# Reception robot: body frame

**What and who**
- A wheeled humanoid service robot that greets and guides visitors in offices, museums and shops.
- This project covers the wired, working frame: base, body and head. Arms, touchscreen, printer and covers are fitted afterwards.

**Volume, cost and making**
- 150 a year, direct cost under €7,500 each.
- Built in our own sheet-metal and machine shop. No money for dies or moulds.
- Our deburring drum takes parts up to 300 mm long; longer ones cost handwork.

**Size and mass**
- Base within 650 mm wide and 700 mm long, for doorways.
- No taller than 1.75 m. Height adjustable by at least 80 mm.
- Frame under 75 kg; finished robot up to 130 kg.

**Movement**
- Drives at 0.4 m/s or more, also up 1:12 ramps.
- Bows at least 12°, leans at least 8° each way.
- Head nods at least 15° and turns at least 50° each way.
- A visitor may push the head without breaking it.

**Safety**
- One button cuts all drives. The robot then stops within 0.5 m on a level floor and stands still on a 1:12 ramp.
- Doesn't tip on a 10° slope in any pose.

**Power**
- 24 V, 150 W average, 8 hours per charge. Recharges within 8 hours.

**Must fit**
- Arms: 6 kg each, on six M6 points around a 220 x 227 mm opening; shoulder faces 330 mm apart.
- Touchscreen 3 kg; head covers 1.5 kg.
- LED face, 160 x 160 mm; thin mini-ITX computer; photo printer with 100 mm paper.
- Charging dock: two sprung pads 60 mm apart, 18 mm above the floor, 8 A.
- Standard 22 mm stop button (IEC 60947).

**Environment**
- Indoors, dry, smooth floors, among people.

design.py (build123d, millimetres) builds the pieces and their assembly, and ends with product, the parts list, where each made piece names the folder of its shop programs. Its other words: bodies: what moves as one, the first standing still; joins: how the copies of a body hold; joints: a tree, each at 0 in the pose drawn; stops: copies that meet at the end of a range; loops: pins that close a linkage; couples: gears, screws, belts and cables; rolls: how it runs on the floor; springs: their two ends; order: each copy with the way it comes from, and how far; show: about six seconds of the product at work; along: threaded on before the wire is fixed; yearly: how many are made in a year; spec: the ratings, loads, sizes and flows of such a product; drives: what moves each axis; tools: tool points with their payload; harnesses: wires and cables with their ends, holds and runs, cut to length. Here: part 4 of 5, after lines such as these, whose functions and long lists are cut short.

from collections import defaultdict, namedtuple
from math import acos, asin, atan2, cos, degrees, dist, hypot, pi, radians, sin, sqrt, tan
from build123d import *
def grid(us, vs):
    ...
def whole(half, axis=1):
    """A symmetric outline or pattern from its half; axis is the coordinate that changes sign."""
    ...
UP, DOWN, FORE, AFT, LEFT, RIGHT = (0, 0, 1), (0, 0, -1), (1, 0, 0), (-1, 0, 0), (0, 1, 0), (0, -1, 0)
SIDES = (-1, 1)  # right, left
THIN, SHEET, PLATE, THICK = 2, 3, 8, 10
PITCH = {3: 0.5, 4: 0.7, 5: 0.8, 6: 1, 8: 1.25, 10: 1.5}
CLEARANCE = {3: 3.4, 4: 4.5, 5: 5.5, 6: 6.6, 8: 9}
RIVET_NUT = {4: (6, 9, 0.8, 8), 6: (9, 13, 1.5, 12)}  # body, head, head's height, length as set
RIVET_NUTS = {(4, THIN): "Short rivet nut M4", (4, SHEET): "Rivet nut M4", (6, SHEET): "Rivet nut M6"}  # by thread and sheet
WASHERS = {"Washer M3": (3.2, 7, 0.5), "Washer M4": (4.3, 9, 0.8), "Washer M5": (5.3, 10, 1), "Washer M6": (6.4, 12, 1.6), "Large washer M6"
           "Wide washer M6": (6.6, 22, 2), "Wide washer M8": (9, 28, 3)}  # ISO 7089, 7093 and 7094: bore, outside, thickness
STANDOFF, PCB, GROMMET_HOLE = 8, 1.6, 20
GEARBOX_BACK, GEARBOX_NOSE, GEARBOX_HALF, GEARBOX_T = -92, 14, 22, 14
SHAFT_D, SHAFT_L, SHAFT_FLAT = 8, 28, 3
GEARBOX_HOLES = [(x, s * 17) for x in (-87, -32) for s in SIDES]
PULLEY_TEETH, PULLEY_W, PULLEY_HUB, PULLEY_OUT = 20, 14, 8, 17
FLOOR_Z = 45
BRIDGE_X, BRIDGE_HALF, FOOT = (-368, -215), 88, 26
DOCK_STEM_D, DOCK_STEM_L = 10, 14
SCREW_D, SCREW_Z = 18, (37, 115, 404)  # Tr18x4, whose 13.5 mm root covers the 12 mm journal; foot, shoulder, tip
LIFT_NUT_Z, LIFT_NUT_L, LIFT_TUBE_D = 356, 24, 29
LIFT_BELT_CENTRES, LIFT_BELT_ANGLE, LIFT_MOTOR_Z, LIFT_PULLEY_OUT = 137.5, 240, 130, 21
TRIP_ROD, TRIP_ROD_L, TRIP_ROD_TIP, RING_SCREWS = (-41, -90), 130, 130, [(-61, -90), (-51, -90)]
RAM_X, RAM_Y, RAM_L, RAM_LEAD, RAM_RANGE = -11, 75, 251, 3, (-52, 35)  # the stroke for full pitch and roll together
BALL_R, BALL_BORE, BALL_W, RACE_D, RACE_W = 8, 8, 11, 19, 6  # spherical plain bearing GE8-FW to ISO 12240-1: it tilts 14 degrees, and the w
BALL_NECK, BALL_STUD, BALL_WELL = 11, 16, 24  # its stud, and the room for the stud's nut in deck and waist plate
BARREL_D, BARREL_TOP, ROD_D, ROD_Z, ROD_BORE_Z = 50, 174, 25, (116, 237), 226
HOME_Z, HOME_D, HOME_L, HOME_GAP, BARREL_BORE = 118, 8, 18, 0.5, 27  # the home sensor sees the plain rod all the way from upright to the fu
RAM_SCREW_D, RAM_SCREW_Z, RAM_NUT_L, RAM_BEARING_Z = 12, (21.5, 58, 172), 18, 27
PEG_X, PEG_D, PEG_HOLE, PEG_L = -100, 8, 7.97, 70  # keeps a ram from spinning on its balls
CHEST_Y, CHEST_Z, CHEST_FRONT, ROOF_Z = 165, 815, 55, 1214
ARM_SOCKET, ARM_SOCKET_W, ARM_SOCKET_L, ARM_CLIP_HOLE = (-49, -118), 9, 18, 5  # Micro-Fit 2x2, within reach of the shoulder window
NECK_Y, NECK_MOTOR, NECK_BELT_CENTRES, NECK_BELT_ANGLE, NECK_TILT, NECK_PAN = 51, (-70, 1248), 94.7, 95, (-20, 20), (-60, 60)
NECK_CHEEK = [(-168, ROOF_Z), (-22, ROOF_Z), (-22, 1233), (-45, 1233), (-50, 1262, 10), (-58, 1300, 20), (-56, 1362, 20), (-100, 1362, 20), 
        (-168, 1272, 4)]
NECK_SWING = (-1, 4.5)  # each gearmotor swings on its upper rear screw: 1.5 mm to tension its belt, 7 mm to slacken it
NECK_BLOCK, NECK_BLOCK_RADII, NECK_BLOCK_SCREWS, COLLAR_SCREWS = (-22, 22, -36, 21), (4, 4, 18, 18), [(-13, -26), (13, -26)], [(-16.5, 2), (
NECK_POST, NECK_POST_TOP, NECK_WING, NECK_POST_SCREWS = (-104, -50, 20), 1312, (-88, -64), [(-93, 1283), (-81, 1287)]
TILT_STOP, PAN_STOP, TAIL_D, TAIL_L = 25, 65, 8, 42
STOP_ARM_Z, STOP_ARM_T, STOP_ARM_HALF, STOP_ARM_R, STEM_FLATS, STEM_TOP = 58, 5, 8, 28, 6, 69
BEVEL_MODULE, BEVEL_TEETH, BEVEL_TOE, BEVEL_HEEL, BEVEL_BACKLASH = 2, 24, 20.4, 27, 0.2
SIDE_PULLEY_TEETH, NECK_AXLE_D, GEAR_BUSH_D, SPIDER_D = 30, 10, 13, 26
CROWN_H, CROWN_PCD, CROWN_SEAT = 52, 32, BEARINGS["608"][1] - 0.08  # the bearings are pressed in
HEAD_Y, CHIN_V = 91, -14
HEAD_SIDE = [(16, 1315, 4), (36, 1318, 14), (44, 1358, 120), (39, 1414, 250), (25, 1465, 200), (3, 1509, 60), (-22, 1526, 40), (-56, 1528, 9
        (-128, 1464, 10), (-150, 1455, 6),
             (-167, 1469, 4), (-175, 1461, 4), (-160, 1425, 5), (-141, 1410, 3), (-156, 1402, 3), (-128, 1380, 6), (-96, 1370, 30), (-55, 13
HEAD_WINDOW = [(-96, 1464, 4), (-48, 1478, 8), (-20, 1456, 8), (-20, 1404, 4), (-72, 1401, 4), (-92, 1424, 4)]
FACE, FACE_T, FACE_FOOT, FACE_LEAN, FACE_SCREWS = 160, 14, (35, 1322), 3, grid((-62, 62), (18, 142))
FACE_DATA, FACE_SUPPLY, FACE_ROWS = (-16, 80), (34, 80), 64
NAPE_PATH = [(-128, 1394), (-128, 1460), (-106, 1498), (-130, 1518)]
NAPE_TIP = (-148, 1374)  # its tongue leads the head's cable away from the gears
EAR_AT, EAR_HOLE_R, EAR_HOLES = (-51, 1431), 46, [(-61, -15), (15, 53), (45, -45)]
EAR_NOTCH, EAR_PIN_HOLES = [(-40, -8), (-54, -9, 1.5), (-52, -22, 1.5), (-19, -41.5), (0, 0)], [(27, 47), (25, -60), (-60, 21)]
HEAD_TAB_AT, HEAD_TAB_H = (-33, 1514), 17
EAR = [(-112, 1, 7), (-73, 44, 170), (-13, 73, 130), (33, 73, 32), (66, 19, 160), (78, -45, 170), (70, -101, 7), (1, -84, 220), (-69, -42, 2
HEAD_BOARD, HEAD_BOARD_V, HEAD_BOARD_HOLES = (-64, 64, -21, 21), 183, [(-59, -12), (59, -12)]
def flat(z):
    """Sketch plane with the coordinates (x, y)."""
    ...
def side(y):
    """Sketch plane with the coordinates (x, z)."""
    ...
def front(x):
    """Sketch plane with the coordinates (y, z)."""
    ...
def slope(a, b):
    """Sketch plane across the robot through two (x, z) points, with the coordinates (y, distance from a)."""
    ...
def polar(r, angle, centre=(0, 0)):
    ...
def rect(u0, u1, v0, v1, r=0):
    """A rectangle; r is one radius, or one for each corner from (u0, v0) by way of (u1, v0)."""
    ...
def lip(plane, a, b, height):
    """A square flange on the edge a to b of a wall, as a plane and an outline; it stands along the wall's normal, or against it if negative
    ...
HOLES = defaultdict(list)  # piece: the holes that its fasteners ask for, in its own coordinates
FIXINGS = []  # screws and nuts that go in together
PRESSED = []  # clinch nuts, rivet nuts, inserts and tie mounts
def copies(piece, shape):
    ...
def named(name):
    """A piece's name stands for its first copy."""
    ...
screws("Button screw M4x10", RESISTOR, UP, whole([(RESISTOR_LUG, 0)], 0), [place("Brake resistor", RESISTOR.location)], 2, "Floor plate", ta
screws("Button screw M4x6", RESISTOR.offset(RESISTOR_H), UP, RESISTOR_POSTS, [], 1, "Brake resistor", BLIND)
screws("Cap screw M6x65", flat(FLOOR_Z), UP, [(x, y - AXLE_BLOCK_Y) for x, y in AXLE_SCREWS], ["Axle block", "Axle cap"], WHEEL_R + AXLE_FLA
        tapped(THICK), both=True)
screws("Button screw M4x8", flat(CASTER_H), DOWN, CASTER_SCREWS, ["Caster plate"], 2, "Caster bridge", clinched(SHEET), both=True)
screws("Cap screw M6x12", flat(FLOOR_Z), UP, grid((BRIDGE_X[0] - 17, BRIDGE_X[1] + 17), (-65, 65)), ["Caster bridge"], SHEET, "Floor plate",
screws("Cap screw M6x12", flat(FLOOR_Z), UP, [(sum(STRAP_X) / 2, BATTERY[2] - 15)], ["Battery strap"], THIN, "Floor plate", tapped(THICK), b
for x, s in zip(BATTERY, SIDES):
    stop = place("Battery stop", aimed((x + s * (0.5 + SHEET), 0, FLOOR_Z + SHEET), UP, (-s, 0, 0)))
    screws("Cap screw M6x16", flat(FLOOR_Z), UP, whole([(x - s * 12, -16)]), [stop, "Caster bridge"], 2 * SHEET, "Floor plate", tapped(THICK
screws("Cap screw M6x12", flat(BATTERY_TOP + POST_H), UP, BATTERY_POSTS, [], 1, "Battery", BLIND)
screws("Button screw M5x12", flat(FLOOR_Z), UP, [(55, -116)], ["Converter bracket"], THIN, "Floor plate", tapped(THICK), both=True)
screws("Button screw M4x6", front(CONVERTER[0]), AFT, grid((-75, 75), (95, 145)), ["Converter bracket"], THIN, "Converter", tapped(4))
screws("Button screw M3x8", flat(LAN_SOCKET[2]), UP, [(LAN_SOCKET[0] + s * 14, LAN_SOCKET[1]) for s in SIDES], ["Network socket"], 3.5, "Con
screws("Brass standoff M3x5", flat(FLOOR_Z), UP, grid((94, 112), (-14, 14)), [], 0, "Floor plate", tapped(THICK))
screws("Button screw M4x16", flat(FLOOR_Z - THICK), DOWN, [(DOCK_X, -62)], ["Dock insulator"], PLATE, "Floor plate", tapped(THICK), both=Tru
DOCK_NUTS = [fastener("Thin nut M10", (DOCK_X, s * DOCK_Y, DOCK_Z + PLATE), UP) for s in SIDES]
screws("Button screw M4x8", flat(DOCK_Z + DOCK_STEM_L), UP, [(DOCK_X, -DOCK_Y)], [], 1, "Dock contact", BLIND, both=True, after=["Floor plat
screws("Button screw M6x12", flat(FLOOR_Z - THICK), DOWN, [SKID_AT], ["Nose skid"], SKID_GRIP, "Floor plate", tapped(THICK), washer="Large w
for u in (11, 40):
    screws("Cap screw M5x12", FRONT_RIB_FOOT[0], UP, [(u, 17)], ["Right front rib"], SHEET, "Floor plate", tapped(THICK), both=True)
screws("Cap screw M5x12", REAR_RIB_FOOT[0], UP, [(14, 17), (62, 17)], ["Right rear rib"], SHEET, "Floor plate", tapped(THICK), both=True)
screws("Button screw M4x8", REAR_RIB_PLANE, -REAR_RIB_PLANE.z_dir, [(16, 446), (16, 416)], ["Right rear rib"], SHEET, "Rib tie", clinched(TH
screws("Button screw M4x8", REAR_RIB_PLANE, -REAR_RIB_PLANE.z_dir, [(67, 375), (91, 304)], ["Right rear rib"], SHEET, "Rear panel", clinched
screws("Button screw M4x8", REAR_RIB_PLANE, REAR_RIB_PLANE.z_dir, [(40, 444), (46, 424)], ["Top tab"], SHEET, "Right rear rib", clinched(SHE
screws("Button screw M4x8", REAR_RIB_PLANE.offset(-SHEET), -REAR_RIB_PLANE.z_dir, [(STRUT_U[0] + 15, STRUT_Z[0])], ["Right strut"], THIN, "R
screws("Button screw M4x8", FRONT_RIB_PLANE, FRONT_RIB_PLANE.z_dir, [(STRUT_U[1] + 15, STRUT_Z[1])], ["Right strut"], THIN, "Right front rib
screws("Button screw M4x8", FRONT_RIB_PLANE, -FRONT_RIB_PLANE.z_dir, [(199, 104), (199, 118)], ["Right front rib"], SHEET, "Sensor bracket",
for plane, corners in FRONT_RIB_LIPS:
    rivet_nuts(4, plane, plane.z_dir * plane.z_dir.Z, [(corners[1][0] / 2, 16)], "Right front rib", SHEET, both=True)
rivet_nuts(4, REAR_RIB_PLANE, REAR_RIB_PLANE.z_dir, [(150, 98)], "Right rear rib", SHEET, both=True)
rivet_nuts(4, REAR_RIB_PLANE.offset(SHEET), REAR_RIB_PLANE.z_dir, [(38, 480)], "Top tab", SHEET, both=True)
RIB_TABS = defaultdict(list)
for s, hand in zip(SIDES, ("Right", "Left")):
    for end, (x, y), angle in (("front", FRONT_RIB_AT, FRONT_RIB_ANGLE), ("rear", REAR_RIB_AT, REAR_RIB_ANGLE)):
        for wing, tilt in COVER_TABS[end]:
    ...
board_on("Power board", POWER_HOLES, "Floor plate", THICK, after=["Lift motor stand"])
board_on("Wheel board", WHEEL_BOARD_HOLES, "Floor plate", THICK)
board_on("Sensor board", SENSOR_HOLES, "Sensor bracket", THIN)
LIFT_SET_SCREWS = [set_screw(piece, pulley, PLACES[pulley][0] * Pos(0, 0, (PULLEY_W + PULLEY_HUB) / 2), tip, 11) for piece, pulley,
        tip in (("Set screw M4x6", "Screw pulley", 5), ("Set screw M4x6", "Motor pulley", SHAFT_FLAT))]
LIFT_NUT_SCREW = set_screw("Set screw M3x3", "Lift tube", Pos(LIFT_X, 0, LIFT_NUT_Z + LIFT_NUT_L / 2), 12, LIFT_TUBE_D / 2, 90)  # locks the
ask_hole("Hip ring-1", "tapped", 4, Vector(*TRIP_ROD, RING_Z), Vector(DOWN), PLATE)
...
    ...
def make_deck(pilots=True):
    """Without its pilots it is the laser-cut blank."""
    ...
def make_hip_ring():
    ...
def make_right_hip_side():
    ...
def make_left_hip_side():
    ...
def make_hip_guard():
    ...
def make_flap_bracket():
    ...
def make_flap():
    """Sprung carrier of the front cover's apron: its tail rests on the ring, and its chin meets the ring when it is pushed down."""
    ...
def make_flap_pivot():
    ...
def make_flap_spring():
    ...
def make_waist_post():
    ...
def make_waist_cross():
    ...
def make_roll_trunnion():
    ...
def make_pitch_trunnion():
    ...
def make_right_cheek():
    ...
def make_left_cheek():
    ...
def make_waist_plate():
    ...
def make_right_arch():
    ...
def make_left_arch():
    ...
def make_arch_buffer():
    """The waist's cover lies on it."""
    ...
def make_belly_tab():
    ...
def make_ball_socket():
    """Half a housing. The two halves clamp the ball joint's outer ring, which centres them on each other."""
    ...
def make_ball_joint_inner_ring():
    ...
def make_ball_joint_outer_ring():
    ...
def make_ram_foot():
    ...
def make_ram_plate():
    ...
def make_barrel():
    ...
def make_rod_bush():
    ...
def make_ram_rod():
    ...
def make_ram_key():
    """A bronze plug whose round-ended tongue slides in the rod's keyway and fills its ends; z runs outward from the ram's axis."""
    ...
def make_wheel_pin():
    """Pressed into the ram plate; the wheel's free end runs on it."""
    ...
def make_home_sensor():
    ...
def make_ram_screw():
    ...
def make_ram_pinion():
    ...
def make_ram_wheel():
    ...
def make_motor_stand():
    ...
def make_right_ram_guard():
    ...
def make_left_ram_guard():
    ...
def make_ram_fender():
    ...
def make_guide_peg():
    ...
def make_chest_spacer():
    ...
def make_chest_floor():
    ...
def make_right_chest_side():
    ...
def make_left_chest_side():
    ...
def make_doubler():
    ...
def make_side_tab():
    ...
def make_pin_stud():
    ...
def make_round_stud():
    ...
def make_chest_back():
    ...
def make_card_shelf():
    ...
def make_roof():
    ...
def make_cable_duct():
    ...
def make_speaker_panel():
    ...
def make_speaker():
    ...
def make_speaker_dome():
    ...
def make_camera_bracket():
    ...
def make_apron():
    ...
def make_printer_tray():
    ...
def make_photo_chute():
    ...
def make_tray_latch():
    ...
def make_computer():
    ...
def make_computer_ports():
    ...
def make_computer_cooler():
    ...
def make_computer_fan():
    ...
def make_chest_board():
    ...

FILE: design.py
# ======== Neck ========
def make_right_neck_cheek():
    wall = side(-NECK_Y)
    with BuildPart() as p:
        folded(SHEET, LEFT, (wall, NECK_CHEEK), lip(wall, NECK_CHEEK[0], (-56, ROOF_Z), -FOOT), lip(wall, NECK_CHEEK[2], (-42, NECK_CHEEK[2][1]), 24))
        pivot = Vector(GEARBOX_HOLES[1])
        for width, points in ((25, [(0, 0)]), (CLEARANCE[4] + 0.3, [GEARBOX_HOLES[0], *GEARBOX_HOLES[2:]])):
            slots(wall, width, [[tuple(Vector(NECK_MOTOR) + pivot + (Vector(at) - pivot).rotate(Axis.Z, swing))[:2] for swing in NECK_SWING] for at in points])
        holes(wall, 18, [(NECK_X, NECK_Z)])
        fixing_holes("Right neck cheek")
    return p.part


def make_left_neck_cheek():
    return left_hand(make_right_neck_cheek())


def make_nut_plate():
    with BuildPart() as p:
        pad(flat(-SHEET), rect(GEARBOX_BACK, GEARBOX_HOLES[-1][0] + 5, -GEARBOX_HALF, GEARBOX_HALF, 4), -SHEET)
        fixing_holes("Nut plate")
    return p.part


def make_neck_post():
    """Ties the cheeks together through the belts' loops. The spider's tail swings in the window of its top, whose ends are the tilt stops."""
    (back, nose, w), (rear, fore), top, inside = NECK_POST, NECK_WING, NECK_POST_TOP, NECK_Y - SHEET
    wall, swing = front(nose), (NECK_Z - top + THIN) * tan(radians(TILT_STOP)) + TAIL_D / 2 / cos(radians(TILT_STOP))
    lid = whole([(nose, 6 - w), (fore, 6 - w, 2), (fore, -inside), (rear, -inside), (rear, -w - 4, 2), (back, 6 - w, 4)])
    ear = [(rear, top), (fore, top), (fore, 1304), (fore - 9, 1276, 4), (-101, 1276, 4), (-101, 1290, 4), (rear, 1298, 4)]
    with BuildPart() as p:
        folded(THIN, AFT, (wall, rect(-w, w, ROOF_Z, top)), *[lip(wall, (s * w, ROOF_Z + 10), (s * w, top - 10), -26) for s in SIDES],
               lip(wall, (6 - w, ROOF_Z), (w - 6, ROOF_Z), -24), (flat(top), lid), *[(side(s * inside), ear) for s in SIDES])
        windows(flat(top), [rect(NECK_X - swing, NECK_X + swing, -TAIL_D / 2 - 1, TAIL_D / 2 + 1, 1)])
        fixing_holes("Neck post")
    return p.part


def make_neck_block():
    with BuildPart() as p:
        pad(flat(0), rect(*NECK_BLOCK, NECK_BLOCK_RADII), THICK)
        turned([(0, 0), (11.3, 0), (11, 0.3), (11, 7), (8, 7), (8, THICK), (0, THICK)], mode=Mode.SUBTRACT)
        fixing_holes("Neck block")
    return p.part


def make_neck_axle():
    r, end = NECK_AXLE_D / 2 - 0.02, NECK_Y + 7
    with BuildPart() as p:
        turned(whole([(0, -end), (3.7, -end), (4, 0.3 - end), (4, -NECK_Y), (r - 0.3, -NECK_Y), (r, 0.3 - NECK_Y)]))
        pad(flat(-5), rect(NECK_AXLE_D / 2 - 1, r + 1, -r, r), 10, Mode.SUBTRACT)
        fixing_holes("Neck axle")
    return p.part


def make_spider():
    r, tail = SPIDER_D / 2, TAIL_D / 2
    with BuildPart() as p:
        turned([(0, -TAIL_L), (tail - 0.5, -TAIL_L), (tail, 0.5 - TAIL_L), (tail, -10, 2), (r - 1, -10), (r, -9), (r, 11), (r - 1, 12), (6, 12), (6, BEVEL_TOE), (4, BEVEL_TOE),
                (4, STEM_TOP - 0.8), (3.2, STEM_TOP), (0, STEM_TOP)])
        holes(side(0), NECK_AXLE_D, [(0, 0)], r)
        for s in SIDES:
            pad(flat(STOP_ARM_Z - 0.5), rect(-5, 5, s * STEM_FLATS / 2, s * 5), STEM_TOP, Mode.SUBTRACT)
        fixing_holes("Spider")
    return p.part


def make_stop_spacer():
    with BuildPart() as p:
        turned(sleeve(8.2, 12, STOP_ARM_Z - CROWN_H))
    return p.part


def make_stop_arm():
    """Sits on the flats of the spider's stem, between two screw heads on the head bridge: the pan stops."""
    w, flats = STOP_ARM_HALF, STEM_FLATS / 2 + 0.05
    with BuildPart() as p:
        pad(flat(0), rect(-10, STOP_ARM_R + 2, -w, w, 4), STOP_ARM_T)
        windows(flat(0), [rect(-4.1, 4.1, -flats, flats, 1)], STOP_ARM_T)
    return p.part


def make_crown_spacer():
    with BuildPart() as p:
        turned(sleeve(8.2, 12, CROWN_H - BEVEL_TOE - 14))
    return p.part


def make_gear_bush():
    """Its collar takes the side gear's thrust, and passes it to the tilt bearing's inner ring."""
    bore, r, collar, length = NECK_AXLE_D / 2, GEAR_BUSH_D / 2 + 0.04, NECK_BELT_Y + PULLEY_W / 2 - SPIDER_D / 2 - 0.1, NECK_Y - SPIDER_D / 2 - 0.2
    with BuildPart() as p:
        turned([(bore, 0), (r - 0.5, 0), (r, 0.5), (r, collar), (8, collar), (8, length - 1), (6.2, length - 1), (6.2, length), (bore, length)])
    return p.part


def bevel_teeth():
    """Straight mitre teeth with spherical involute flanks; the cone's apex is the origin."""
    cone, pitch = radians(45), BEVEL_MODULE * BEVEL_TEETH / 2
    base = asin(sin(cone) * cos(radians(20)))

    def unrolled(angle):
        return acos(min(1, cos(angle) / cos(base))) / sin(base) - acos(min(1, tan(base) / tan(angle)))

    angles = [cone + k * BEVEL_MODULE * sin(cone) / pitch for k in (-1.25, -0.6, 0, 0.5, 1)]
    half = (pi * BEVEL_MODULE / 2 - BEVEL_BACKLASH) / (2 * pitch) + unrolled(cone)
    rays = [polar(tan(a), 360 * k / BEVEL_TEETH + s * degrees(half - unrolled(a))) for k in range(BEVEL_TEETH) for s in SIDES for a in angles[::-s]]
    loft([flat(z) * outline([(x * z, y * z) for x, y in rays]) for z in (14, BEVEL_HEEL + 1)], ruled=True)
    turned([(0, BEVEL_TOE), (15, BEVEL_TOE), (20, BEVEL_TOE - 5), (26.5, BEVEL_HEEL - 5.5), (21, BEVEL_HEEL), (0, BEVEL_HEEL)], mode=Mode.INTERSECT)


def make_side_gear():
    r, low, high = pulley_radius(SIDE_PULLEY_TEETH), NECK_BELT_Y - PULLEY_W / 2, NECK_BELT_Y + PULLEY_W / 2
    with BuildPart() as p:
        bevel_teeth()
        turned([(0, low), (r + 3, low), (r + 3, low + 1.5), (r, low + 1.5), (r, high - 1), (r - 1, high), (0, high)])
        pulley_grooves(SIDE_PULLEY_TEETH, low + 1.5, PULLEY_W)
        holes(flat(0), GEAR_BUSH_D, [(0, 0)], high)
    return p.part


def make_crown_gear():
    seat = CROWN_SEAT / 2
    with BuildPart() as p:
        bevel_teeth()
        bosses(flat(BEVEL_HEEL), 42, [(0, 0)], CROWN_H - BEVEL_HEEL)
        turned([(0, BEVEL_TOE), (11.5, BEVEL_TOE), (seat, BEVEL_TOE + 0.5), (seat, BEVEL_TOE + 7), (8, BEVEL_TOE + 7), (8, CROWN_H - 7), (seat, CROWN_H - 7), (seat, CROWN_H - 0.5),
                (11.5, CROWN_H), (0, CROWN_H)], mode=Mode.SUBTRACT)
        fixing_holes("Crown gear")
    return p.part


# ======== Head ========
def make_head_bridge():
    plane, back, nose = flat(HEAD_BRIDGE_Z), NECK_X - 16, NECK_X + 32
    with BuildPart() as p:
        folded(SHEET, DOWN, (plane, whole([(nose, -HEAD_IN), (back, -HEAD_IN), (back, -60, 10), (back - 12, -30, 10)])),
                *[lip(plane, (back, s * HEAD_IN), (nose, s * HEAD_IN), -24) for s in SIDES])
        holes(plane, 18, [(NECK_X, 0)])
        fixing_holes("Head bridge")
    return p.part


def make_head_side():
    with BuildPart() as p:
        pad(side(0), HEAD_SIDE, SHEET)
        windows(side(0), [HEAD_WINDOW, [(-42, 1392, 2), (-20, 1394, 2), (-24, 1362, 2), (-42, 1366, 2)]])
        fixing_holes("Head side")
    return p.part


def make_head_tab():
    wall = side(0)
    with BuildPart() as p:
        folded(THIN, LEFT, (wall, rect(-14, 14, -8, HEAD_TAB_H, (4, 4, 0, 0))), (flat(HEAD_TAB_H), rect(-14, 14, 0, 27, (0, 0, 10, 10))))
        fixing_holes("Head tab")
    return p.part


def make_face_carrier():
    w, ear = HEAD_IN, HEAD_BOARD_V - 6
    shape = whole([(-56, CHIN_V), (-56, -2), (-w, 12), (-w, FACE - 4), (-65, FACE - 4), (-65, ear, 4), (-53, ear, 4), (-53, FACE - 4)], 0)
    with BuildPart() as p:
        folded(THIN, AFT, (FACE_PLANE, shape), *[lip(FACE_PLANE, (s * w, 12), (s * w, FACE - 4), -20) for s in SIDES], lip(FACE_PLANE, (-56, CHIN_V), (56, CHIN_V), 20))
        windows(FACE_PLANE, [rect(-52, 52, 28, 132, 8)])
        fixing_holes("Face carrier")
    return p.part


def make_face_matrix():
    w = FACE / 2
    with BuildPart() as p:
        pad(flat(0), rect(-w, w, 0, FACE), FACE_T)
        pad(flat(0), rect(-54, 54, 26, FACE - 26, 6), 8, Mode.SUBTRACT)
        for (u, v), across, high in ((FACE_DATA, 12.7, 3.3), (FACE_SUPPLY, 4.3, 4.6)):  # its two sockets
            pad(flat(0), rect(u - across - 1, u + across + 1, v - high - 1, v + high + 1), 8)
            pad(flat(0), rect(u - across, u + across, v - high, v + high), 7, Mode.SUBTRACT)
        row = (FACE - 2) / FACE_ROWS
        windows(flat(FACE_T), [rect(1 - w, w - 1, 1.3 + k * row, 0.7 + (k + 1) * row) for k in range(FACE_ROWS)], 0.5)
        fixing_holes("Face matrix")
    return p.part


def make_nape_plate():
    walls = [(slope(a, b), rect(-w, w, 0, dist(a, b))) for a, b, w in zip(NAPE_PATH, NAPE_PATH[1:], (HEAD_IN, HEAD_IN - 8, 62))]
    with BuildPart() as p:
        folded(THIN, FORE, *walls, (NAPE_TONGUE, rect(-20, 20, 0, dist(NAPE_TIP, NAPE_PATH[0]), (4, 4, 0, 0))), *[lip(walls[0][0], (s * HEAD_IN, 0), (s * HEAD_IN, 60), 20) for s in SIDES])
        holes(walls[0][0], 4, grid((-50, -30, 30, 50), (30, 52)))
        holes(walls[1][0], 4, grid((-50, -30, 30, 50), [22]))
        windows(walls[0][0], tie_slots(0, 30))
        windows(NAPE_TONGUE, tie_slots(0, 12))
        for s in SIDES:
            windows(side(s * HEAD_IN), [rect(-115, -100, 1413, 1419, 1)])  # clears an ear board's standoff
        fixing_holes("Nape plate")
    return p.part


def ear_outline(s):
    return [(-s * u, v, r) for u, v, r in EAR]


def make_ear_board(piece, s):
    with BuildPart() as p:
        add(bare_board(piece, ear_outline(s)))
        holes(flat(0), 2 * EAR_HOLE_R, [(0, 0)])
        windows(flat(0), [[(-s * u, *rest) for u, *rest in EAR_NOTCH]])
        holes(flat(0), 3, [(-s * u, v) for u, v in EAR_PIN_HOLES])
    return p.part

def make_right_ear_board():
    return make_ear_board("Right ear board", -1)


def make_left_ear_board():
    return make_ear_board("Left ear board", 1)


def make_head_board():
    corners, top = rect(*HEAD_BOARD, 3), HEAD_BOARD[3]
    return bare_board("Head board", [*corners[:3], (34, top, 1), (34, top + 4, 1.5), (4, top + 4, 1.5), (4, top, 1), corners[3]])


def make_tie_mount():
    with BuildPart() as p:
        pad(flat(0), rect(-9.5, 9.5, -9.5, 9.5, 2), 1.5)
        pad(flat(0), rect(-5, 5, -3, 3), 4.5)
        windows(side(0), [rect(-2.5, 2.5, 1.5, 3.3)])
    return p.part


def make_loom_tab():
    with BuildPart() as p:
        folded(THIN, UP, (flat(0), rect(0, 22, -11, 11, (0, 3, 3, 0))), lip(flat(0), (0, -11), (0, 11), 26))
        windows(front(0), tie_slots(0, 17))
        fixing_holes("Loom tab")
    return p.part


def make_arm_socket():
    """A shrouded housing on a split, barbed peg."""
    half, peg = ARM_SOCKET_W / 2, ARM_CLIP_HOLE / 2 - 0.1
    with BuildPart() as p:
        pad(front(-ARM_SOCKET_L / 2), rect(-half, half, 0, ARM_SOCKET_W), ARM_SOCKET_L)
        pad(front(ARM_SOCKET_L / 2), rect(1 - half, half - 1, 1, ARM_SOCKET_W - 1), -6, Mode.SUBTRACT)
        turned([(0, 0), (peg, 0), (peg, -THIN - 0.1), (peg + 0.5, -THIN - 0.1), (peg - 0.8, -THIN - 4), (0, -THIN - 4)])
        pad(flat(0), rect(-0.8, 0.8, -half, half), -THIN - 4, Mode.SUBTRACT)
    return p.part


def make_screen_plug():
    with BuildPart() as p:
        pad(front(-4), whole([(3, 0), (3.5, -9), (6.5, -11), (6.5, -27), (4.5, -27), (4.5, -34)], 0), 8)
    return p.part


if __name__ == "__main__":
    assembly = Compound(children=[
        *copies("Servo board", make_servo_board()),  # Servo board
        *copies("Neck servo board", make_neck_servo_board()),  # Neck servo board
        *copies("Motor pulley", make_pulley(SHAFT_D, "Motor pulley")),  # Motor pulley
        *copies("Neck pulley", make_neck_pulley()),  # Neck pulley
        *copies("Slip hub", make_slip_hub()),  # Slip hub
        *copies("Floor plate", make_floor_plate()),  # Floor plate
        *copies("Hub stator", make_hub_stator()),  # Hub stator
        *copies("Hub rotor", make_hub_rotor()),  # Hub rotor
        *copies("Hub cover", make_hub_cover()),  # Hub cover
        *copies("Tyre", make_tyre()),  # Tyre
        *copies("Axle block", make_axle_block()),  # Axle block
        *copies("Axle cap", make_axle_cap()),  # Axle cap
        *copies("Caster plate", make_caster_plate()),  # Caster plate
        *copies("Caster fork", make_caster_fork()),  # Caster fork
        *copies("Caster wheel", make_caster_wheel()),  # Caster wheel
        *copies("Caster bridge", make_caster_bridge()),  # Caster bridge
        *copies("Battery mat", make_battery_mat()),  # Battery mat
        *copies("Battery", make_battery()),  # Battery
        *copies("Battery strap", make_battery_strap()),  # Battery strap
        *copies("Battery stop", make_battery_stop()),  # Battery stop
        *copies("Strap pad", make_strap_pad()),  # Strap pad
        *copies("Terminal boot", make_terminal_boot()),  # Terminal boot
        *copies("Converter", make_converter()),  # Converter
        *copies("Converter circuit", make_converter_circuit()),  # Converter circuit
        *copies("Converter terminals", make_converter_terminals()),  # Converter terminals
        *copies("Converter bracket", make_converter_bracket()),  # Converter bracket
        *copies("Network socket", make_network_socket()),  # Network socket
        *copies("Right front rib", make_right_front_rib()),  # Right front rib
        *copies("Left front rib", make_left_front_rib()),  # Left front rib
        *copies("Right rear rib", make_right_rear_rib()),  # Right rear rib
        *copies("Left rear rib", make_left_rear_rib()),  # Left rear rib
        *copies("Rib tie", make_rib_tie()),  # Rib tie
        *copies("Rear panel", make_rear_panel()),  # Rear panel
        *copies("Top tab", make_top_tab()),  # Top tab
        *copies("Cover tab", make_cover_tab()),  # Cover tab
        *copies("Right strut", make_right_strut()),  # Right strut
        *copies("Left strut", make_left_strut()),  # Left strut
        *copies("Sensor bracket", make_sensor_bracket()),  # Sensor bracket
        *copies("Stop button", make_stop_button()),  # Stop button
        *copies("Stop contacts", make_stop_contacts()),  # Stop contacts
        *copies("Stop button nut", make_stop_button_nut()),  # Stop button nut
        *copies("Battery fuse", make_panel_unit(rocker=False)),  # Battery fuse
        *copies("Main breaker", make_panel_unit()),  # Main breaker
        *copies("Push release", make_panel_unit()),  # Push release
        *copies("Brake resistor", make_brake_resistor()),  # Brake resistor
        *copies("Dock insulator", make_dock_insulator()),  # Dock insulator
        *copies("Dock contact", make_dock_contact()),  # Dock contact
        *copies("Nose skid", make_nose_skid()),  # Nose skid
        *copies("Power board", make_power_board()),  # Power board
        *copies("Wheel board", make_wheel_board()),  # Wheel board
        *copies("Sensor board", make_sensor_board()),  # Sensor board
        *copies("Column", make_column()),  # Column
        *copies("Column foot", make_column_foot()),  # Column foot
        *copies("Guide plate", make_guide_plate()),  # Guide plate
        *copies("Linear bushing", make_linear_bushing()),  # Linear bushing
        *copies("Guide shaft", make_guide_shaft()),  # Guide shaft
        *copies("Shaft holder", make_shaft_holder()),  # Shaft holder
        *copies("Lift screw", make_lift_screw()),  # Lift screw
        *copies("Lift nut", make_screw_nut(SCREW_D, 24, LIFT_TUBE_D, LIFT_NUT_L)),  # Lift nut
        *copies("Lift tube", make_lift_tube()),  # Lift tube
        *copies("Thrust housing", make_thrust_housing()),  # Thrust housing
        *copies("Bearing 6201 inner ring", make_bearing_ring("6201", False)),  # Bearing 6201 inner ring
        *copies("Bearing 6201 outer ring", make_bearing_ring("6201", True)),  # Bearing 6201 outer ring
        *copies("Screw pulley", make_pulley(12, "Screw pulley")),  # Screw pulley
        *copies("Lift belt", make_belt(LIFT_BELT_CENTRES, PULLEY_TEETH)),  # Lift belt
        *copies("Lift gearmotor", make_gearmotor()),  # Lift gearmotor
        *copies("Lift gearmotor shaft", make_gearmotor_shaft()),  # Lift gearmotor shaft
        *copies("Lift spacer", make_lift_spacer()),  # Lift spacer
        *copies("Lift motor stand", make_lift_motor_stand()),  # Lift motor stand
        *copies("Limit switch", make_limit_switch()),  # Limit switch
        *copies("Trip rod", make_trip_rod()),  # Trip rod
        *copies("Trip flag", make_trip_flag()),  # Trip flag
        *copies("Chain link", make_chain_link()),  # Chain link
        *copies("Moving chain end", make_chain_end("Moving chain end", False)),  # Moving chain end
        *copies("Fixed chain end", make_chain_end("Fixed chain end", True)),  # Fixed chain end
        *copies("Chain hanger", make_chain_hanger()),  # Chain hanger
        *copies("Chain anchor", make_chain_anchor()),  # Chain anchor
        *copies("Deck", make_deck()),  # Deck
        *copies("Hip ring", make_hip_ring()),  # Hip ring
        *copies("Right hip side", make_right_hip_side()),  # Right hip side
        *copies("Left hip side", make_left_hip_side()),  # Left hip side
        *copies("Hip guard", make_hip_guard()),  # Hip guard
        *copies("Flap bracket", make_flap_bracket()),  # Flap bracket
        *copies("Flap", make_flap()),  # Flap
        *copies("Flap pivot", make_flap_pivot()),  # Flap pivot
        *copies("Flap spring", make_flap_spring()),  # Flap spring
        *copies("Waist post", make_waist_post()),  # Waist post
        *copies("Waist cross", make_waist_cross()),  # Waist cross
        *copies("Roll trunnion", make_roll_trunnion()),  # Roll trunnion
        *copies("Pitch trunnion", make_pitch_trunnion()),  # Pitch trunnion
        *copies("Bearing 6001 inner ring", make_bearing_ring("6001", False)),  # Bearing 6001 inner ring
        *copies("Bearing 6001 outer ring", make_bearing_ring("6001", True)),  # Bearing 6001 outer ring
        *copies("Bearing 6805 inner ring", make_bearing_ring("6805", False)),  # Bearing 6805 inner ring
        *copies("Bearing 6805 outer ring", make_bearing_ring("6805", True)),  # Bearing 6805 outer ring
        *copies("Bearing 608 inner ring", make_bearing_ring("608", False)),  # Bearing 608 inner ring
        *copies("Bearing 608 outer ring", make_bearing_ring("608", True)),  # Bearing 608 outer ring
        *copies("Right cheek", make_right_cheek()),  # Right cheek
        *copies("Left cheek", make_left_cheek()),  # Left cheek
        *copies("Waist grommet", make_grommet(PLATE)),  # Waist grommet
        *copies("Waist plate", make_waist_plate()),  # Waist plate
        *copies("Right arch", make_right_arch()),  # Right arch
        *copies("Left arch", make_left_arch()),  # Left arch
        *copies("Arch buffer", make_arch_buffer()),  # Arch buffer
        *copies("Belly tab", make_belly_tab()),  # Belly tab
        *copies("Ball socket", make_ball_socket()),  # Ball socket
        *copies("Ball joint inner ring", make_ball_joint_inner_ring()),  # Ball joint inner ring
        *copies("Ball joint outer ring", make_ball_joint_outer_ring()),  # Ball joint outer ring
        *copies("Ram foot", make_ram_foot()),  # Ram foot
        *copies("Ram plate", make_ram_plate()),  # Ram plate
        *copies("Barrel", make_barrel()),  # Barrel
        *copies("Rod bush", make_rod_bush()),  # Rod bush
        *copies("Ram rod", make_ram_rod()),  # Ram rod
        *copies("Ram key", make_ram_key()),  # Ram key
        *copies("Wheel pin", make_wheel_pin()),  # Wheel pin
        *copies("Home sensor", make_home_sensor()),  # Home sensor
        *copies("Home sensor nut", make_thin_nut(HOME_D)),  # Home sensor nut
        *copies("Ram bearing inner ring", make_bearing_ring("30/8", False)),  # Ram bearing inner ring
        *copies("Ram bearing outer ring", make_bearing_ring("30/8", True)),  # Ram bearing outer ring
        *copies("Ram screw", make_ram_screw()),  # Ram screw
        *copies("Ram nut", make_screw_nut(RAM_SCREW_D, 18, 23, RAM_NUT_L)),  # Ram nut
        *copies("Ram pinion", make_ram_pinion()),  # Ram pinion
        *copies("Ram wheel", make_ram_wheel()),  # Ram wheel
        *copies("Waist gearmotor", make_gearmotor()),  # Waist gearmotor
        *copies("Waist gearmotor shaft", make_gearmotor_shaft()),  # Waist gearmotor shaft
        *copies("Motor stand", make_motor_stand()),  # Motor stand
        *copies("Right ram guard", make_right_ram_guard()),  # Right ram guard
        *copies("Left ram guard", make_left_ram_guard()),  # Left ram guard
        *copies("Ram fender", make_ram_fender()),  # Ram fender
        *copies("Guide peg", make_guide_peg()),  # Guide peg
        *copies("Chest spacer", make_chest_spacer()),  # Chest spacer
        *copies("Chest floor", make_chest_floor()),  # Chest floor
        *copies("Right chest side", make_right_chest_side()),  # Right chest side
        *copies("Left chest side", make_left_chest_side()),  # Left chest side
        *copies("Doubler", make_doubler()),  # Doubler
        *copies("Side tab", make_side_tab()),  # Side tab
        *copies("Pin stud", make_pin_stud()),  # Pin stud
        *copies("Round stud", make_round_stud()),  # Round stud
        *copies("Chest back", make_chest_back()),  # Chest back
        *copies("Card shelf", make_card_shelf()),  # Card shelf
        *copies("Roof grommet", make_grommet(THIN)),  # Roof grommet
        *copies("Roof", make_roof()),  # Roof
        *copies("Cable duct", make_cable_duct()),  # Cable duct
        *copies("Speaker panel", make_speaker_panel()),  # Speaker panel
        *copies("Speaker", make_speaker()),  # Speaker
        *copies("Speaker dome", make_speaker_dome()),  # Speaker dome
        *copies("Camera bracket", make_camera_bracket()),  # Camera bracket
        *copies("Apron", make_apron()),  # Apron
        *copies("Printer tray", make_printer_tray()),  # Printer tray
        *copies("Photo chute", make_photo_chute()),  # Photo chute
        *copies("Tray latch", make_tray_latch()),  # Tray latch
        *copies("Computer", make_computer()),  # Computer
        *copies("Computer ports", make_computer_ports()),  # Computer ports
        *copies("Computer cooler", make_computer_cooler()),  # Computer cooler
        *copies("Computer fan", make_computer_fan()),  # Computer fan
        *copies("Chest board", make_chest_board()),  # Chest board
        *copies("Right neck cheek", make_right_neck_cheek()),  # Right neck cheek
        *copies("Left neck cheek", make_left_neck_cheek()),  # Left neck cheek
        *copies("Neck post", make_neck_post()),  # Neck post
        *copies("Nut plate", make_nut_plate()),  # Nut plate
        *copies("Neck block", make_neck_block()),  # Neck block
        *copies("Neck axle", make_neck_axle()),  # Neck axle
        *copies("Spider", make_spider()),  # Spider
        *copies("Stop spacer", make_stop_spacer()),  # Stop spacer
        *copies("Stop arm", make_stop_arm()),  # Stop arm
        *copies("Crown spacer", make_crown_spacer()),  # Crown spacer
        *copies("Gear bush", make_gear_bush()),  # Gear bush
        *copies("Side gear", make_side_gear()),  # Side gear
        *copies("Crown gear", make_crown_gear()),  # Crown gear
        *copies("Neck belt", make_belt(NECK_BELT_CENTRES, SIDE_PULLEY_TEETH)),  # Neck belt
        *copies("Neck gearmotor", make_gearmotor()),  # Neck gearmotor
        *copies("Neck gearmotor shaft", make_gearmotor_shaft()),  # Neck gearmotor shaft
        *copies("Head bridge", make_head_bridge()),  # Head bridge
        *copies("Head side", make_head_side()),  # Head side
        *copies("Head tab", make_head_tab()),  # Head tab
        *copies("Face carrier", make_face_carrier()),  # Face carrier
        *copies("Face matrix", make_face_matrix()),  # Face matrix
        *copies("Nape plate", make_nape_plate()),  # Nape plate
        *copies("Right ear board", make_right_ear_board()),  # Right ear board
        *copies("Left ear board", make_left_ear_board()),  # Left ear board
        *copies("Head board", make_head_board()),  # Head board
        *copies("Tie mount", make_tie_mount()),  # Tie mount
        *copies("Loom tab", make_loom_tab()),  # Loom tab
        *copies("Arm socket", make_arm_socket()),  # Arm socket
        *copies("Screen plug", make_screen_plug()),  # Screen plug
        *copies("Brass standoff M3x5", make_brass_standoff(3, 5)),  # Brass standoff M3x5
        *copies("Button screw M3x6", make_button_screw(3, 6)),  # Button screw M3x6
        *copies("Button screw M3x8", make_button_screw(3, 8)),  # Button screw M3x8
        *copies("Button screw M3x12", make_button_screw(3, 12)),  # Button screw M3x12
        *copies("Button screw M4x6", make_button_screw(4, 6)),  # Button screw M4x6
        *copies("Button screw M4x8", make_button_screw(4, 8)),  # Button screw M4x8
        *copies("Button screw M4x10", make_button_screw(4, 10)),  # Button screw M4x10
        *copies("Button screw M4x12", make_button_screw(4, 12)),  # Button screw M4x12
        *copies("Button screw M4x16", make_button_screw(4, 16)),  # Button screw M4x16
        *copies("Button screw M4x20", make_button_screw(4, 20)),  # Button screw M4x20
        *copies("Button screw M4x30", make_button_screw(4, 30)),  # Button screw M4x30
        *copies("Button screw M5x8", make_button_screw(5, 8)),  # Button screw M5x8
        *copies("Button screw M5x10", make_button_screw(5, 10)),  # Button screw M5x10
        *copies("Button screw M5x12", make_button_screw(5, 12)),  # Button screw M5x12
        *copies("Button screw M6x10", make_button_screw(6, 10)),  # Button screw M6x10
        *copies("Button screw M6x12", make_button_screw(6, 12)),  # Button screw M6x12
        *copies("Button screw M8x16", make_button_screw(8, 16)),  # Button screw M8x16
        *copies("Cap screw M4x8", make_cap_screw(4, 8)),  # Cap screw M4x8
        *copies("Cap screw M4x12", make_cap_screw(4, 12)),  # Cap screw M4x12
        *copies("Cap screw M4x14", make_cap_screw(4, 14)),  # Cap screw M4x14
        *copies("Cap screw M4x20", make_cap_screw(4, 20)),  # Cap screw M4x20
        *copies("Cap screw M4x25", make_cap_screw(4, 25)),  # Cap screw M4x25
        *copies("Cap screw M5x8", make_cap_screw(5, 8)),  # Cap screw M5x8
        *copies("Cap screw M5x10", make_cap_screw(5, 10)),  # Cap screw M5x10
        *copies("Cap screw M5x12", make_cap_screw(5, 12)),  # Cap screw M5x12
        *copies("Cap screw M5x16", make_cap_screw(5, 16)),  # Cap screw M5x16
        *copies("Cap screw M6x10", make_cap_screw(6, 10)),  # Cap screw M6x10
        *copies("Cap screw M6x12", make_cap_screw(6, 12)),  # Cap screw M6x12
        *copies("Cap screw M6x16", make_cap_screw(6, 16)),  # Cap screw M6x16
        *copies("Cap screw M6x20", make_cap_screw(6, 20)),  # Cap screw M6x20
        *copies("Cap screw M6x30", make_cap_screw(6, 30)),  # Cap screw M6x30
        *copies("Cap screw M6x65", make_cap_screw(6, 65)),  # Cap screw M6x65
        *copies("Cap screw M8x20", make_cap_screw(8, 20)),  # Cap screw M8x20
        *copies("Cap screw M8x30", make_cap_screw(8, 30)),  # Cap screw M8x30
        *copies("Clinch nut M3", make_clinch_nut(3)),  # Clinch nut M3
        *copies("Clinch nut M4", make_clinch_nut(4)),  # Clinch nut M4
        *copies("Clinch nut M5", make_clinch_nut(5)),  # Clinch nut M5
        *copies("Clinch nut M6", make_clinch_nut(6)),  # Clinch nut M6
        *copies("Insert M4x8", make_insert(4, 8)),  # Insert M4x8
        *copies("Lock nut M4", make_lock_nut(4)),  # Lock nut M4
        *copies("Lock nut M8", make_lock_nut(8)),  # Lock nut M8
        *copies("Rivet nut M4", make_rivet_nut(4, SHEET)),  # Rivet nut M4
        *copies("Rivet nut M6", make_rivet_nut(6, SHEET)),  # Rivet nut M6
        *copies("Short rivet nut M4", make_rivet_nut(4, THIN)),  # Short rivet nut M4
        *copies("Set screw M3x3", make_set_screw(3, 3)),  # Set screw M3x3
        *copies("Set screw M4x6", make_set_screw(4, 6)),  # Set screw M4x6
        *copies("Set screw M5x8", make_set_screw(5, 8)),  # Set screw M5x8
        *copies("Thin nut M4", make_thin_nut(4)),  # Thin nut M4
        *copies("Thin nut M8", make_thin_nut(8)),  # Thin nut M8
        *copies("Thin nut M10", make_thin_nut(10)),  # Thin nut M10
        *copies("Large washer M6", make_washer("Large washer M6")),  # Large washer M6
        *copies("Washer M3", make_washer("Washer M3")),  # Washer M3
        *copies("Washer M4", make_washer("Washer M4")),  # Washer M4
        *copies("Washer M5", make_washer("Washer M5")),  # Washer M5
        *copies("Washer M6", make_washer("Washer M6")),  # Washer M6
        *copies("Wide washer M6", make_washer("Wide washer M6")),  # Wide washer M6
        *copies("Wide washer M8", make_washer("Wide washer M8")),  # Wide washer M8
    ])


# ======== Pieces, order of assembly, wiring and the product ========
AL_SHEET, AL_BAR, STEEL, S355, STAINLESS = "aluminium 5052-H32", "aluminium 6061-T6", "mild steel S235", "structural steel S355", "stainless steel 303"
BLACK, ANODISED = "#24272e paint", "black anodised"
STANDARDS = {"Button screw": "ISO7380", "Cap screw": "ISO4762", "Set screw": "ISO4026", "Lock nut": "ISO10511", "Thin nut": "ISO4035", "Clinch nut": "CLINCH", "Insert": "INSERT",
             "Washer": "ISO7089"}


def made(material=AL_SHEET, finish=BLACK, **more):
    return {"material": material, "finish": finish, **more}


def bought(name, finish=None, grams=None, **more):
    return {"bought": name, **({"finish": finish, "grams": grams} if finish else {}), **more}


def thread(d, a, b, male=False, pitch=None):
    return {"male": male, "d": d, "pitch": pitch or PITCH[d], "from": list(a), "to": list(b)}

def listed(piece, entry):
    """A piece's entry with its folder, or with the tapped holes of a bought unit."""
    if "bought" not in entry:
        return {"folder": piece.lower().replace(" ", "_"), **entry}
    threads = [thread(b.size, b.at, b.at + b.along * b.depth) for b in HOLES.get(piece, []) if b.kind != "plain"]
    return {**entry, "threads": entry.get("threads", []) + threads} if threads else entry


def standard(piece):
    kind, _, size = piece.rpartition(" ")
    if kind in STANDARDS:
        return {"bought": f"{STANDARDS[kind]} {size}", "finish": "zinc steel"}
    if piece in WASHERS:
        bore, outside, thickness = WASHERS[piece]
        return bought(f"washer to ISO {7093 if kind == 'Large washer' else 7094}, {bore} x {outside} x {thickness}", "zinc steel", {18: 2.8, 22: 5.4, 28: 13}[outside], material="steel")
    for (d, sheet), name in RIVET_NUTS.items():
        if name == piece:
            return bought(f"blind rivet nut M{d}, flat head, knurled, for {sheet} mm sheet", "zinc steel", {4: 1.3, 6: 4}[d], material="steel", set=True,
                          threads=[thread(d, (0, 0, -sheet - 0.35 * d), (0, 0, -RIVET_NUT[d][3]))])
    return bought("hexagon standoff M3 x 8, male-female", "brass", 1.3, material="brass", threads=[thread(3, (0, 0, 0), (0, 0, -5), True), thread(3, (0, 0, STANDOFF), (0, 0, STANDOFF - 6))])


BODIES, JOINS, GROUPS = defaultdict(list, base=[]), [], {}


def put(body, names, way=UP, travel=40, **more):
    """A step of assembly; its copies belong to that body."""
    names = [named(n) for n in ([names] if isinstance(names, str) else names)]
    BODIES[body].extend(n for n in names if not n.startswith("@"))
    return {"put": names, **({} if "path" in more else {"from": list(way), "travel": travel}), **more}


def unit(parts, way=UP, travel=40, **more):
    """A step for a bought unit whose parts belong to different bodies."""
    steps = [put(body, names, way, travel, **more) for body, names in parts.items()]
    return {**steps[0], "put": [n for step in steps for n in step["put"]]}


def bearing(number, copy, outer, inner, way, travel=30):
    return unit({outer: f"Bearing {number} outer ring-{copy}", inner: f"Bearing {number} inner ring-{copy}"}, way, travel)


def body_of(copy):
    return next(body for body, names in BODIES.items() if copy in names)


def contents(steps):
    return {copy for step in steps for name in step["put"] for copy in (contents(GROUPS[name[1:]]) if name.startswith("@") else [name])}


def with_nuts(copy):
    """A piece gets its clinch nuts, rivet nuts, inserts and tie mounts before it is fitted."""
    sets = [s for s in PRESSED if s.joined == [copy]]
    if not sets:
        return copy
    GROUPS[f"{copy} with nuts"] = [{"put": [copy]}, *[put(body_of(copy), s.copies, s.way, s.travel) for s in sets]]
    JOINS.extend([nut, copy, "glue" if nut.startswith("Tie mount") else "stake" if "rivet" in nut.lower() else "press"] for s in sets for nut in s.copies)
    return f"@{copy} with nuts"


def fastened(steps):
    """The steps, with each pattern of screws right after the last of the pieces that it joins."""
    done = []
    for step in steps:
        done.append({**step, "put": [with_nuts(n) for n in step["put"]]})
        there = contents(done)
        done += [put(body_of(f.joined[0]), f.copies, f.way, f.travel) for f in FIXINGS if there.issuperset(f.joined) and f.copies[0] not in there]
    return done


def group(name, steps, way=UP, travel=40, **more):
    """A sub-assembly that is built on the bench, and the step that fits it."""
    steps = fastened(steps)
    GROUPS[name] = steps
    return put("base", f"@{name}", way, travel, **more)


def hinge(name, on, moves, at, axis, **more):
    return {"name": name, "type": "hinge", "on": on, "moves": moves, "at": list(at), "axis": list(axis), **more}


STEPS, JOINTS, COUPLES, LOOPS, DRIVES, STOPS, SPRINGS, HARNESSES = ([] for _ in range(8))
HANDS = [(1, "right", -1), (2, "left", 1)]  # copy, word, sign of y

HUB_MOTOR = "6.5 inch brushless hub motor wheel 24 V 350 W, 0.7 N m/A, with Hall sensors and solid tyre"
CASTER = "swivel castor, 50 mm wheel, 60 kg"
STOP_SWITCH = "emergency stop switch, 22 mm, mushroom head, normally closed, 24 V 3 A"
SUPPLY_UNIT = "enclosed DC-DC converter 24 V to 12 V 200 W, SD-200 pattern, 215 x 115 x 50"

LIFT_SET = "lead screw set Tr18x4, self-locking, with machined end and bronze nut"
LIFT_GEARMOTOR = "flat DC gear motor 24 V 60 W, 40:1, 150 rpm, 2 N m, with encoder magnet"
ENERGY_CHAIN = "energy chain, 18 mm pitch, 15 x 15 inside, bend radius 35, for hanging use, with end links"

RAM_SET = "lead screw set Tr12x3, self-locking, with machined end and bronze nut"
RAM_BEARING = "double-row angular contact ball bearing 30/8-2RS, 8 x 22 x 11, static rating 2.6 kN"
BALL_JOINT = "spherical plain bearing GE8-FW, PTFE lined, maintenance free, 8 x 19 x 11"
WAIST_GEARMOTOR = "flat DC gear motor 24 V 60 W, 20:1, 300 rpm, 1 N m, with encoder magnet"

LOUDSPEAKER = "coaxial loudspeaker 85 mm, 8 ohm, 10 W"
COMPUTER = "thin mini-ITX computer 12 V 60 W with cooler and fan"

NECK_GEARMOTOR = "flat DC gear motor 24 V 12 W, 200:1, 16 rpm, 2 N m, with encoder magnet"
SLIP_PULLEY = "timing pulley HTD 5M, 20 teeth, 9 wide, one flange, on a friction torque limiter of 25 mm, bore 8, set to 2 N m"

PIECES = {
    "Servo board": made("FR4", "black plastic"),
    "Neck servo board": made("FR4", "black plastic"),
    "Motor pulley": bought("timing pulley HTD 5M, 20 teeth, 9 wide, one flange, bore 8", "aluminium", 28),
    "Neck pulley": bought(SLIP_PULLEY, "aluminium", 10),
    "Slip hub": bought(SLIP_PULLEY, "blackened steel", 55, material="steel"),
    "Floor plate": made(STEEL),
    "Hub stator": bought(HUB_MOTOR, "steel", 1250, material="steel"),
    "Hub rotor": bought(HUB_MOTOR, "#2b2e34 paint", 1050, material="aluminium"),
    "Hub cover": bought(HUB_MOTOR, "aluminium", 100, material="aluminium"),
    "Tyre": bought(HUB_MOTOR, "#55565a rubber", 500, material="rubber"),
    "Axle block": made(AL_BAR, ANODISED),
    "Axle cap": made(S355),
    "Caster plate": bought(CASTER, "zinc steel", 60, material="steel"),
    "Caster fork": bought(CASTER, "zinc steel", 70, material="steel"),
    "Caster wheel": bought(CASTER, "grey plastic", 50, material="PA6"),
    "Caster bridge": made(STEEL),
    "Battery mat": made("rubber", "black rubber"),
    "Battery": bought("LiFePO4 battery pack 25.6 V 50 Ah with protection board and thermistor", "#1b1d22 plastic", 10500, material="ABS"),
    "Battery strap": made(),
    "Battery stop": made(STEEL),
    "Strap pad": bought("self-adhesive EPDM foam tape 30 x 3", "black rubber", 2, material="foam"),
    "Terminal boot": bought("insulating boot for an M6 battery terminal", "black rubber", 2, material="rubber"),
    "Converter": bought(SUPPLY_UNIT, "aluminium", 900, material="aluminium"),
    "Converter circuit": bought(SUPPLY_UNIT, "black plastic", 170, material="FR4"),
    "Converter terminals": bought(SUPPLY_UNIT, "black plastic", 30, material="PA6"),
    "Converter bracket": made(),
    "Network socket": bought("RJ45 surface socket with lead", "white plastic", 15, material="ABS"),
    "Right front rib": made(),
    "Left front rib": made(),
    "Right rear rib": made(),
    "Left rear rib": made(),
    "Rib tie": made(),
    "Rear panel": made(S355),
    "Top tab": made(),
    "Cover tab": made(),
    "Right strut": made(),
    "Left strut": made(),
    "Sensor bracket": made(S355),
    "Stop button": bought(STOP_SWITCH, "#e0362c plastic", 35, material="PA6", threads=[thread(22, (0, 0, 0), (0, 0, -10), True, 1.5)]),
    "Stop contacts": bought(STOP_SWITCH, "black plastic", 20, material="PA6"),
    "Stop button nut": bought("ring nut M22 x 1.5", "black plastic", 4, material="PA6", threads=[thread(22, (0, 0, 0), (0, 0, -7), pitch=1.5)]),
    "Battery fuse": bought("snap-in panel fuse holder with a 25 A blade fuse, 32 V DC", "black plastic", 15, material="PA6"),
    "Main breaker": bought("snap-in rocker circuit breaker switch 20 A 32 V DC", "black plastic", 25, material="PA6"),
    "Push release": bought("snap-in rocker switch 30 A 24 V DC", "black plastic", 18, material="PA6"),
    "Brake resistor": bought("thick-film power resistor 0.1 ohm, SOT-227, rated 100 W on a heat sink", "black plastic", 30),
    "Dock insulator": made("acetal (POM)", "black plastic"),
    "Dock contact": made("brass C360", "nickel", threads=[thread(DOCK_STEM_D, (0, 0, PLATE - 2), (0, 0, DOCK_STEM_L), True)]),
    "Nose skid": made("acetal (POM)", "black plastic"),
    "Power board": made("FR4", "black plastic"),
    "Wheel board": made("FR4", "black plastic"),
    "Sensor board": made("FR4", "black plastic"),
    "Column": made(STEEL),
    "Column foot": made(AL_BAR, ANODISED),
    "Guide plate": made(AL_BAR, "aluminium"),
    "Linear bushing": bought("flanged linear ball bushing LMK20UU", "steel", 180, material="steel"),
    "Guide shaft": bought("hardened and ground linear shaft 20 h6 x 320, both ends tapped M8", "chrome", 780, material="hardened shaft steel"),
    "Shaft holder": made(AL_BAR, "aluminium"),
    "Lift screw": bought(LIFT_SET, "steel", 520, material="steel C45", threads=[thread(10, (0, 0, SCREW_Z[0]), (0, 0, FLOOR_Z + 2), True)]),
    "Lift nut": bought(LIFT_SET, "bronze", 60, material="phosphor bronze", threads=[thread(24, (0, 0, 0), (0, 0, LIFT_NUT_L), True, 1.5)]),
    "Lift tube": made(AL_BAR, "aluminium", threads=[thread(24, (0, 0, 0), (0, 0, LIFT_NUT_L + 3), pitch=1.5)]),
    "Thrust housing": made(AL_BAR, "aluminium"),
    "Bearing 6201 inner ring": bought("BEARING 6201"),
    "Bearing 6201 outer ring": bought("BEARING 6201"),
    "Screw pulley": bought("timing pulley HTD 5M, 20 teeth, 9 wide, one flange, bore 12, steel", "blackened steel", 75, material="steel"),
    "Lift belt": bought("timing belt HTD 375-5M-9", "black rubber", 14, material="rubber"),
    "Lift gearmotor": bought(LIFT_GEARMOTOR, "zinc steel", 380),
    "Lift gearmotor shaft": bought(LIFT_GEARMOTOR, "steel", 35),
    "Lift spacer": made(AL_BAR, "aluminium"),
    "Lift motor stand": made(STEEL),
    "Limit switch": bought("inductive proximity switch, flat, 24 V NPN, normally closed, 5 mm range", "black plastic", 12),
    "Trip rod": bought(f"ROD M4x{TRIP_ROD_L}"),
    "Trip flag": made(STEEL),
    "Chain link": bought(ENERGY_CHAIN, "black plastic", 3, material="PA6"),
    "Moving chain end": bought(ENERGY_CHAIN, "black plastic", 5, material="PA6"),
    "Fixed chain end": bought(ENERGY_CHAIN, "black plastic", 5, material="PA6"),
    "Chain hanger": made(STEEL),
    "Chain anchor": made(STEEL),
    "Deck": made(AL_BAR),
    "Hip ring": made(AL_BAR),
    "Right hip side": made(),
    "Left hip side": made(),
    "Hip guard": made(),
    "Flap bracket": made(),
    "Flap": made(),
    "Flap pivot": made(STAINLESS, "stainless steel"),
    "Flap spring": made("stainless steel 304", "stainless steel"),
    "Waist post": made(AL_BAR, ANODISED),
    "Waist cross": made(AL_BAR, ANODISED),
    "Roll trunnion": made(STAINLESS, "stainless steel"),
    "Pitch trunnion": made(STAINLESS, "stainless steel"),
    "Bearing 6001 inner ring": bought("BEARING 6001"),
    "Bearing 6001 outer ring": bought("BEARING 6001"),
    "Bearing 6805 inner ring": bought("BEARING 6805"),
    "Bearing 6805 outer ring": bought("BEARING 6805"),
    "Bearing 608 inner ring": bought("BEARING 608"),
    "Bearing 608 outer ring": bought("BEARING 608"),
    "Right cheek": made(STEEL),
    "Left cheek": made(STEEL),
    "Waist grommet": bought("rubber grommet for a 20 mm hole in 8 mm plate", "black rubber", 2, material="rubber"),
    "Waist plate": made(AL_BAR),
    "Right arch": made(S355),
    "Left arch": made(S355),
    "Arch buffer": bought("push-in rubber buffer, 20 across, for a 9 mm hole", "black rubber", 2, material="rubber"),
    "Belly tab": made(S355),
    "Ball socket": made(AL_BAR, "aluminium"),
    "Ball joint inner ring": bought(BALL_JOINT, "chrome", 10, material="steel"),
    "Ball joint outer ring": bought(BALL_JOINT, "steel", 4, material="steel"),
    "Ram foot": made(STAINLESS, "stainless steel", threads=[thread(BALL_BORE, (0, 0, 1.5 - BALL_W / 2), (0, 0, -BALL_STUD), True)]),
    "Ram plate": made(AL_BAR, "aluminium"),
    "Barrel": made(AL_BAR, "aluminium"),
    "Rod bush": made("acetal (POM)", "white plastic"),
    "Ram rod": made(STAINLESS, "stainless steel", threads=[thread(18, (0, 0, ROD_Z[0]), (0, 0, ROD_Z[0] + RAM_NUT_L + 3), pitch=1.5),
                                                           thread(BALL_BORE, (0, 0, RAM_L + BALL_W / 2 - 1.5), (0, 0, RAM_L + BALL_STUD), True)]),
    "Ram key": made("phosphor bronze", "bronze"),
    "Wheel pin": made("phosphor bronze", "bronze"),
    "Home sensor": bought("inductive proximity sensor M8 x 1, short, flush, 24 V NPN, 2 mm range", "stainless steel", 8,
                          threads=[thread(HOME_D, (0, 0, 0), (0, 0, HOME_L), True, 1)]),
    "Home sensor nut": bought("thin nut M8 x 1", "stainless steel", 3, material="steel", threads=[thread(HOME_D, (0, 0, 0), (0, 0, HOME_D / 2), pitch=1)]),
    "Ram bearing inner ring": bought(RAM_BEARING, "steel", 7, material="steel"),
    "Ram bearing outer ring": bought(RAM_BEARING, "steel", 13, material="steel"),
    "Ram screw": bought(RAM_SET, "steel", 100, material="steel C45", threads=[thread(8, (0, 0, RAM_SCREW_Z[0]), (0, 0, RAM_BEARING_Z + 1.5), True)]),
    "Ram nut": bought(RAM_SET, "bronze", 30, material="phosphor bronze", threads=[thread(18, (0, 0, 0), (0, 0, RAM_NUT_L), True, 1.5)]),
    "Ram pinion": made("steel C45", "blackened steel"),
    "Ram wheel": made("steel C45", "blackened steel"),
    "Waist gearmotor": bought(WAIST_GEARMOTOR, "zinc steel", 370),
    "Waist gearmotor shaft": bought(WAIST_GEARMOTOR, "steel", 35),
    "Motor stand": made(STEEL),
    "Right ram guard": made(S355),
    "Left ram guard": made(S355),
    "Ram fender": made(S355),
    "Guide peg": bought(f"ISO2338 {PEG_D}x{PEG_L}"),
    "Chest spacer": made(AL_BAR, "aluminium"),
    "Chest floor": made(STEEL),
    "Right chest side": made(),
    "Left chest side": made(),
    "Doubler": made(),
    "Side tab": made(S355),
    "Pin stud": made(AL_BAR, "aluminium"),
    "Round stud": made(AL_BAR, "aluminium"),
    "Chest back": made(),
    "Card shelf": made(),
    "Roof grommet": bought("rubber grommet for a 20 mm hole in 2 mm sheet", "black rubber", 1.5, material="rubber"),
    "Roof": made(STEEL),
    "Cable duct": bought("self-adhesive mini trunking 32 x 16", "black plastic", 7, material="PVC"),
    "Speaker panel": made(),
    "Speaker": bought(LOUDSPEAKER, "black plastic", 300),
    "Speaker dome": bought(LOUDSPEAKER, "chrome", 10),
    "Camera bracket": made(),
    "Apron": made(),
    "Printer tray": made(),
    "Photo chute": made(),
    "Tray latch": bought("push latch for the printer's slide", "#b5432f plastic", 18, material="ABS"),
    "Computer": bought(COMPUTER, "#1d3a34 plastic", 330, material="FR4"),
    "Computer ports": bought(COMPUTER, "stainless steel", 40),
    "Computer cooler": bought(COMPUTER, "#4a4d52 paint", 190, material="aluminium"),
    "Computer fan": bought(COMPUTER, "#1670c8 plastic", 40, material="ABS"),
    "Chest board": made("FR4", "black plastic"),
    "Right neck cheek": made(STEEL),
    "Left neck cheek": made(STEEL),
    "Neck post": made(STEEL),
    "Nut plate": made(STEEL, "zinc steel"),
    "Neck block": made(AL_BAR, ANODISED),
    "Neck axle": made(STAINLESS, "stainless steel"),
    "Spider": made("alloy steel 42CrMo4", "blackened steel", threads=[thread(8, (0, 0, STEM_TOP - 7), (0, 0, STEM_TOP), True)]),
    "Stop spacer": made(STAINLESS, "stainless steel"),
    "Stop arm": made(S355, "zinc steel"),
    "Crown spacer": made(AL_BAR, "aluminium"),
    "Gear bush": made("phosphor bronze", "bronze"),
    "Side gear": made("PA12", "dark grey plastic"),
    "Crown gear": made("PA12", "dark grey plastic"),
    "Neck belt": bought("timing belt HTD 315-5M-9", "black rubber", 12, material="rubber"),
    "Neck gearmotor": bought(NECK_GEARMOTOR, "zinc steel", 390),
    "Neck gearmotor shaft": bought(NECK_GEARMOTOR, "steel", 35),
    "Head bridge": made(),
    "Head side": made(),
    "Head tab": made(),
    "Face carrier": made(),

    "Face matrix": bought("RGB LED matrix panel P2.5, 64 x 64, 160 x 160, 5 V 15 W, HUB75", "#3b3f46 plastic", 210, material="ABS"),
    "Nape plate": made(),
    "Right ear board": made("FR4", "white plastic"),
    "Left ear board": made("FR4", "white plastic"),
    "Head board": made("FR4", "black plastic"),
    "Tie mount": bought("self-adhesive cable tie mount 19 x 19", "black plastic", 1, material="PA6"),
    "Loom tab": made(),
    "Arm socket": bought("Micro-Fit 2x2 connector housing with a push-in clip", "black plastic", 1.5, material="nylon"),
    "Screen plug": bought("moulded plug of a touchscreen lead", "black plastic", 6, material="PVC"),
}


def ball_joint(k, outer, inner, way):
    """A ball joint is closed in its two half housings, goes onto its stud, and gets its nut."""
    rings = unit({outer: f"Ball joint outer ring-{k}", inner: f"Ball joint inner ring-{k}"})
    return [group(f"ball joint {k}", [put(outer, f"Ball socket-{2 * k - 1}"), rings, put(outer, f"Ball socket-{2 * k}")], way, 25), put(inner, BALL_NUTS[k - 1], way, 12)]


def rib_with_tabs(rib):
    return [put("base", rib), *[put("base", tab, way, 10) for tab, way in RIB_TABS[rib]]]


# Base
STEPS += [
    put("base", "Floor plate"),
    group("casters", [put("base", "Caster bridge"), *[unit({"base": f"Caster plate-{k}", f"{hand} caster": f"Caster fork-{k}", f"{hand} caster wheel": f"Caster wheel-{k}"}, DOWN) for k,
        hand, s in HANDS]], UP, 80),
    group("dock contacts", [put("base", "Dock insulator"), put("base", ["Dock contact-1", "Dock contact-2"], DOWN), put("base", DOCK_NUTS, UP, 15)], DOWN),
    put("base", "Nose skid", DOWN),
    put("base", ["Axle block-1", "Axle block-2"]),
    *[unit({"base": f"Hub stator-{k}", f"{hand} wheel": [f"Hub rotor-{k}", f"Hub cover-{k}", f"Tyre-{k}"]}, UP, 100) for k, hand, s in HANDS],
    put("base", ["Axle cap-1", "Axle cap-2"]),
    group("converter", [put("base", "Converter bracket"), put("base", ["Converter", "Converter circuit", "Converter terminals"], LEFT, 240), put("base", "Network socket")]),
    put("base", "Wheel board"),
    put("base", ["Battery stop-1", "Battery stop-2"]), put("base", "Battery mat"), put("base", "Battery"),
        group("strap", [put("base", "Battery strap"), put("base", "Strap pad", DOWN, 220)], UP, 220)]
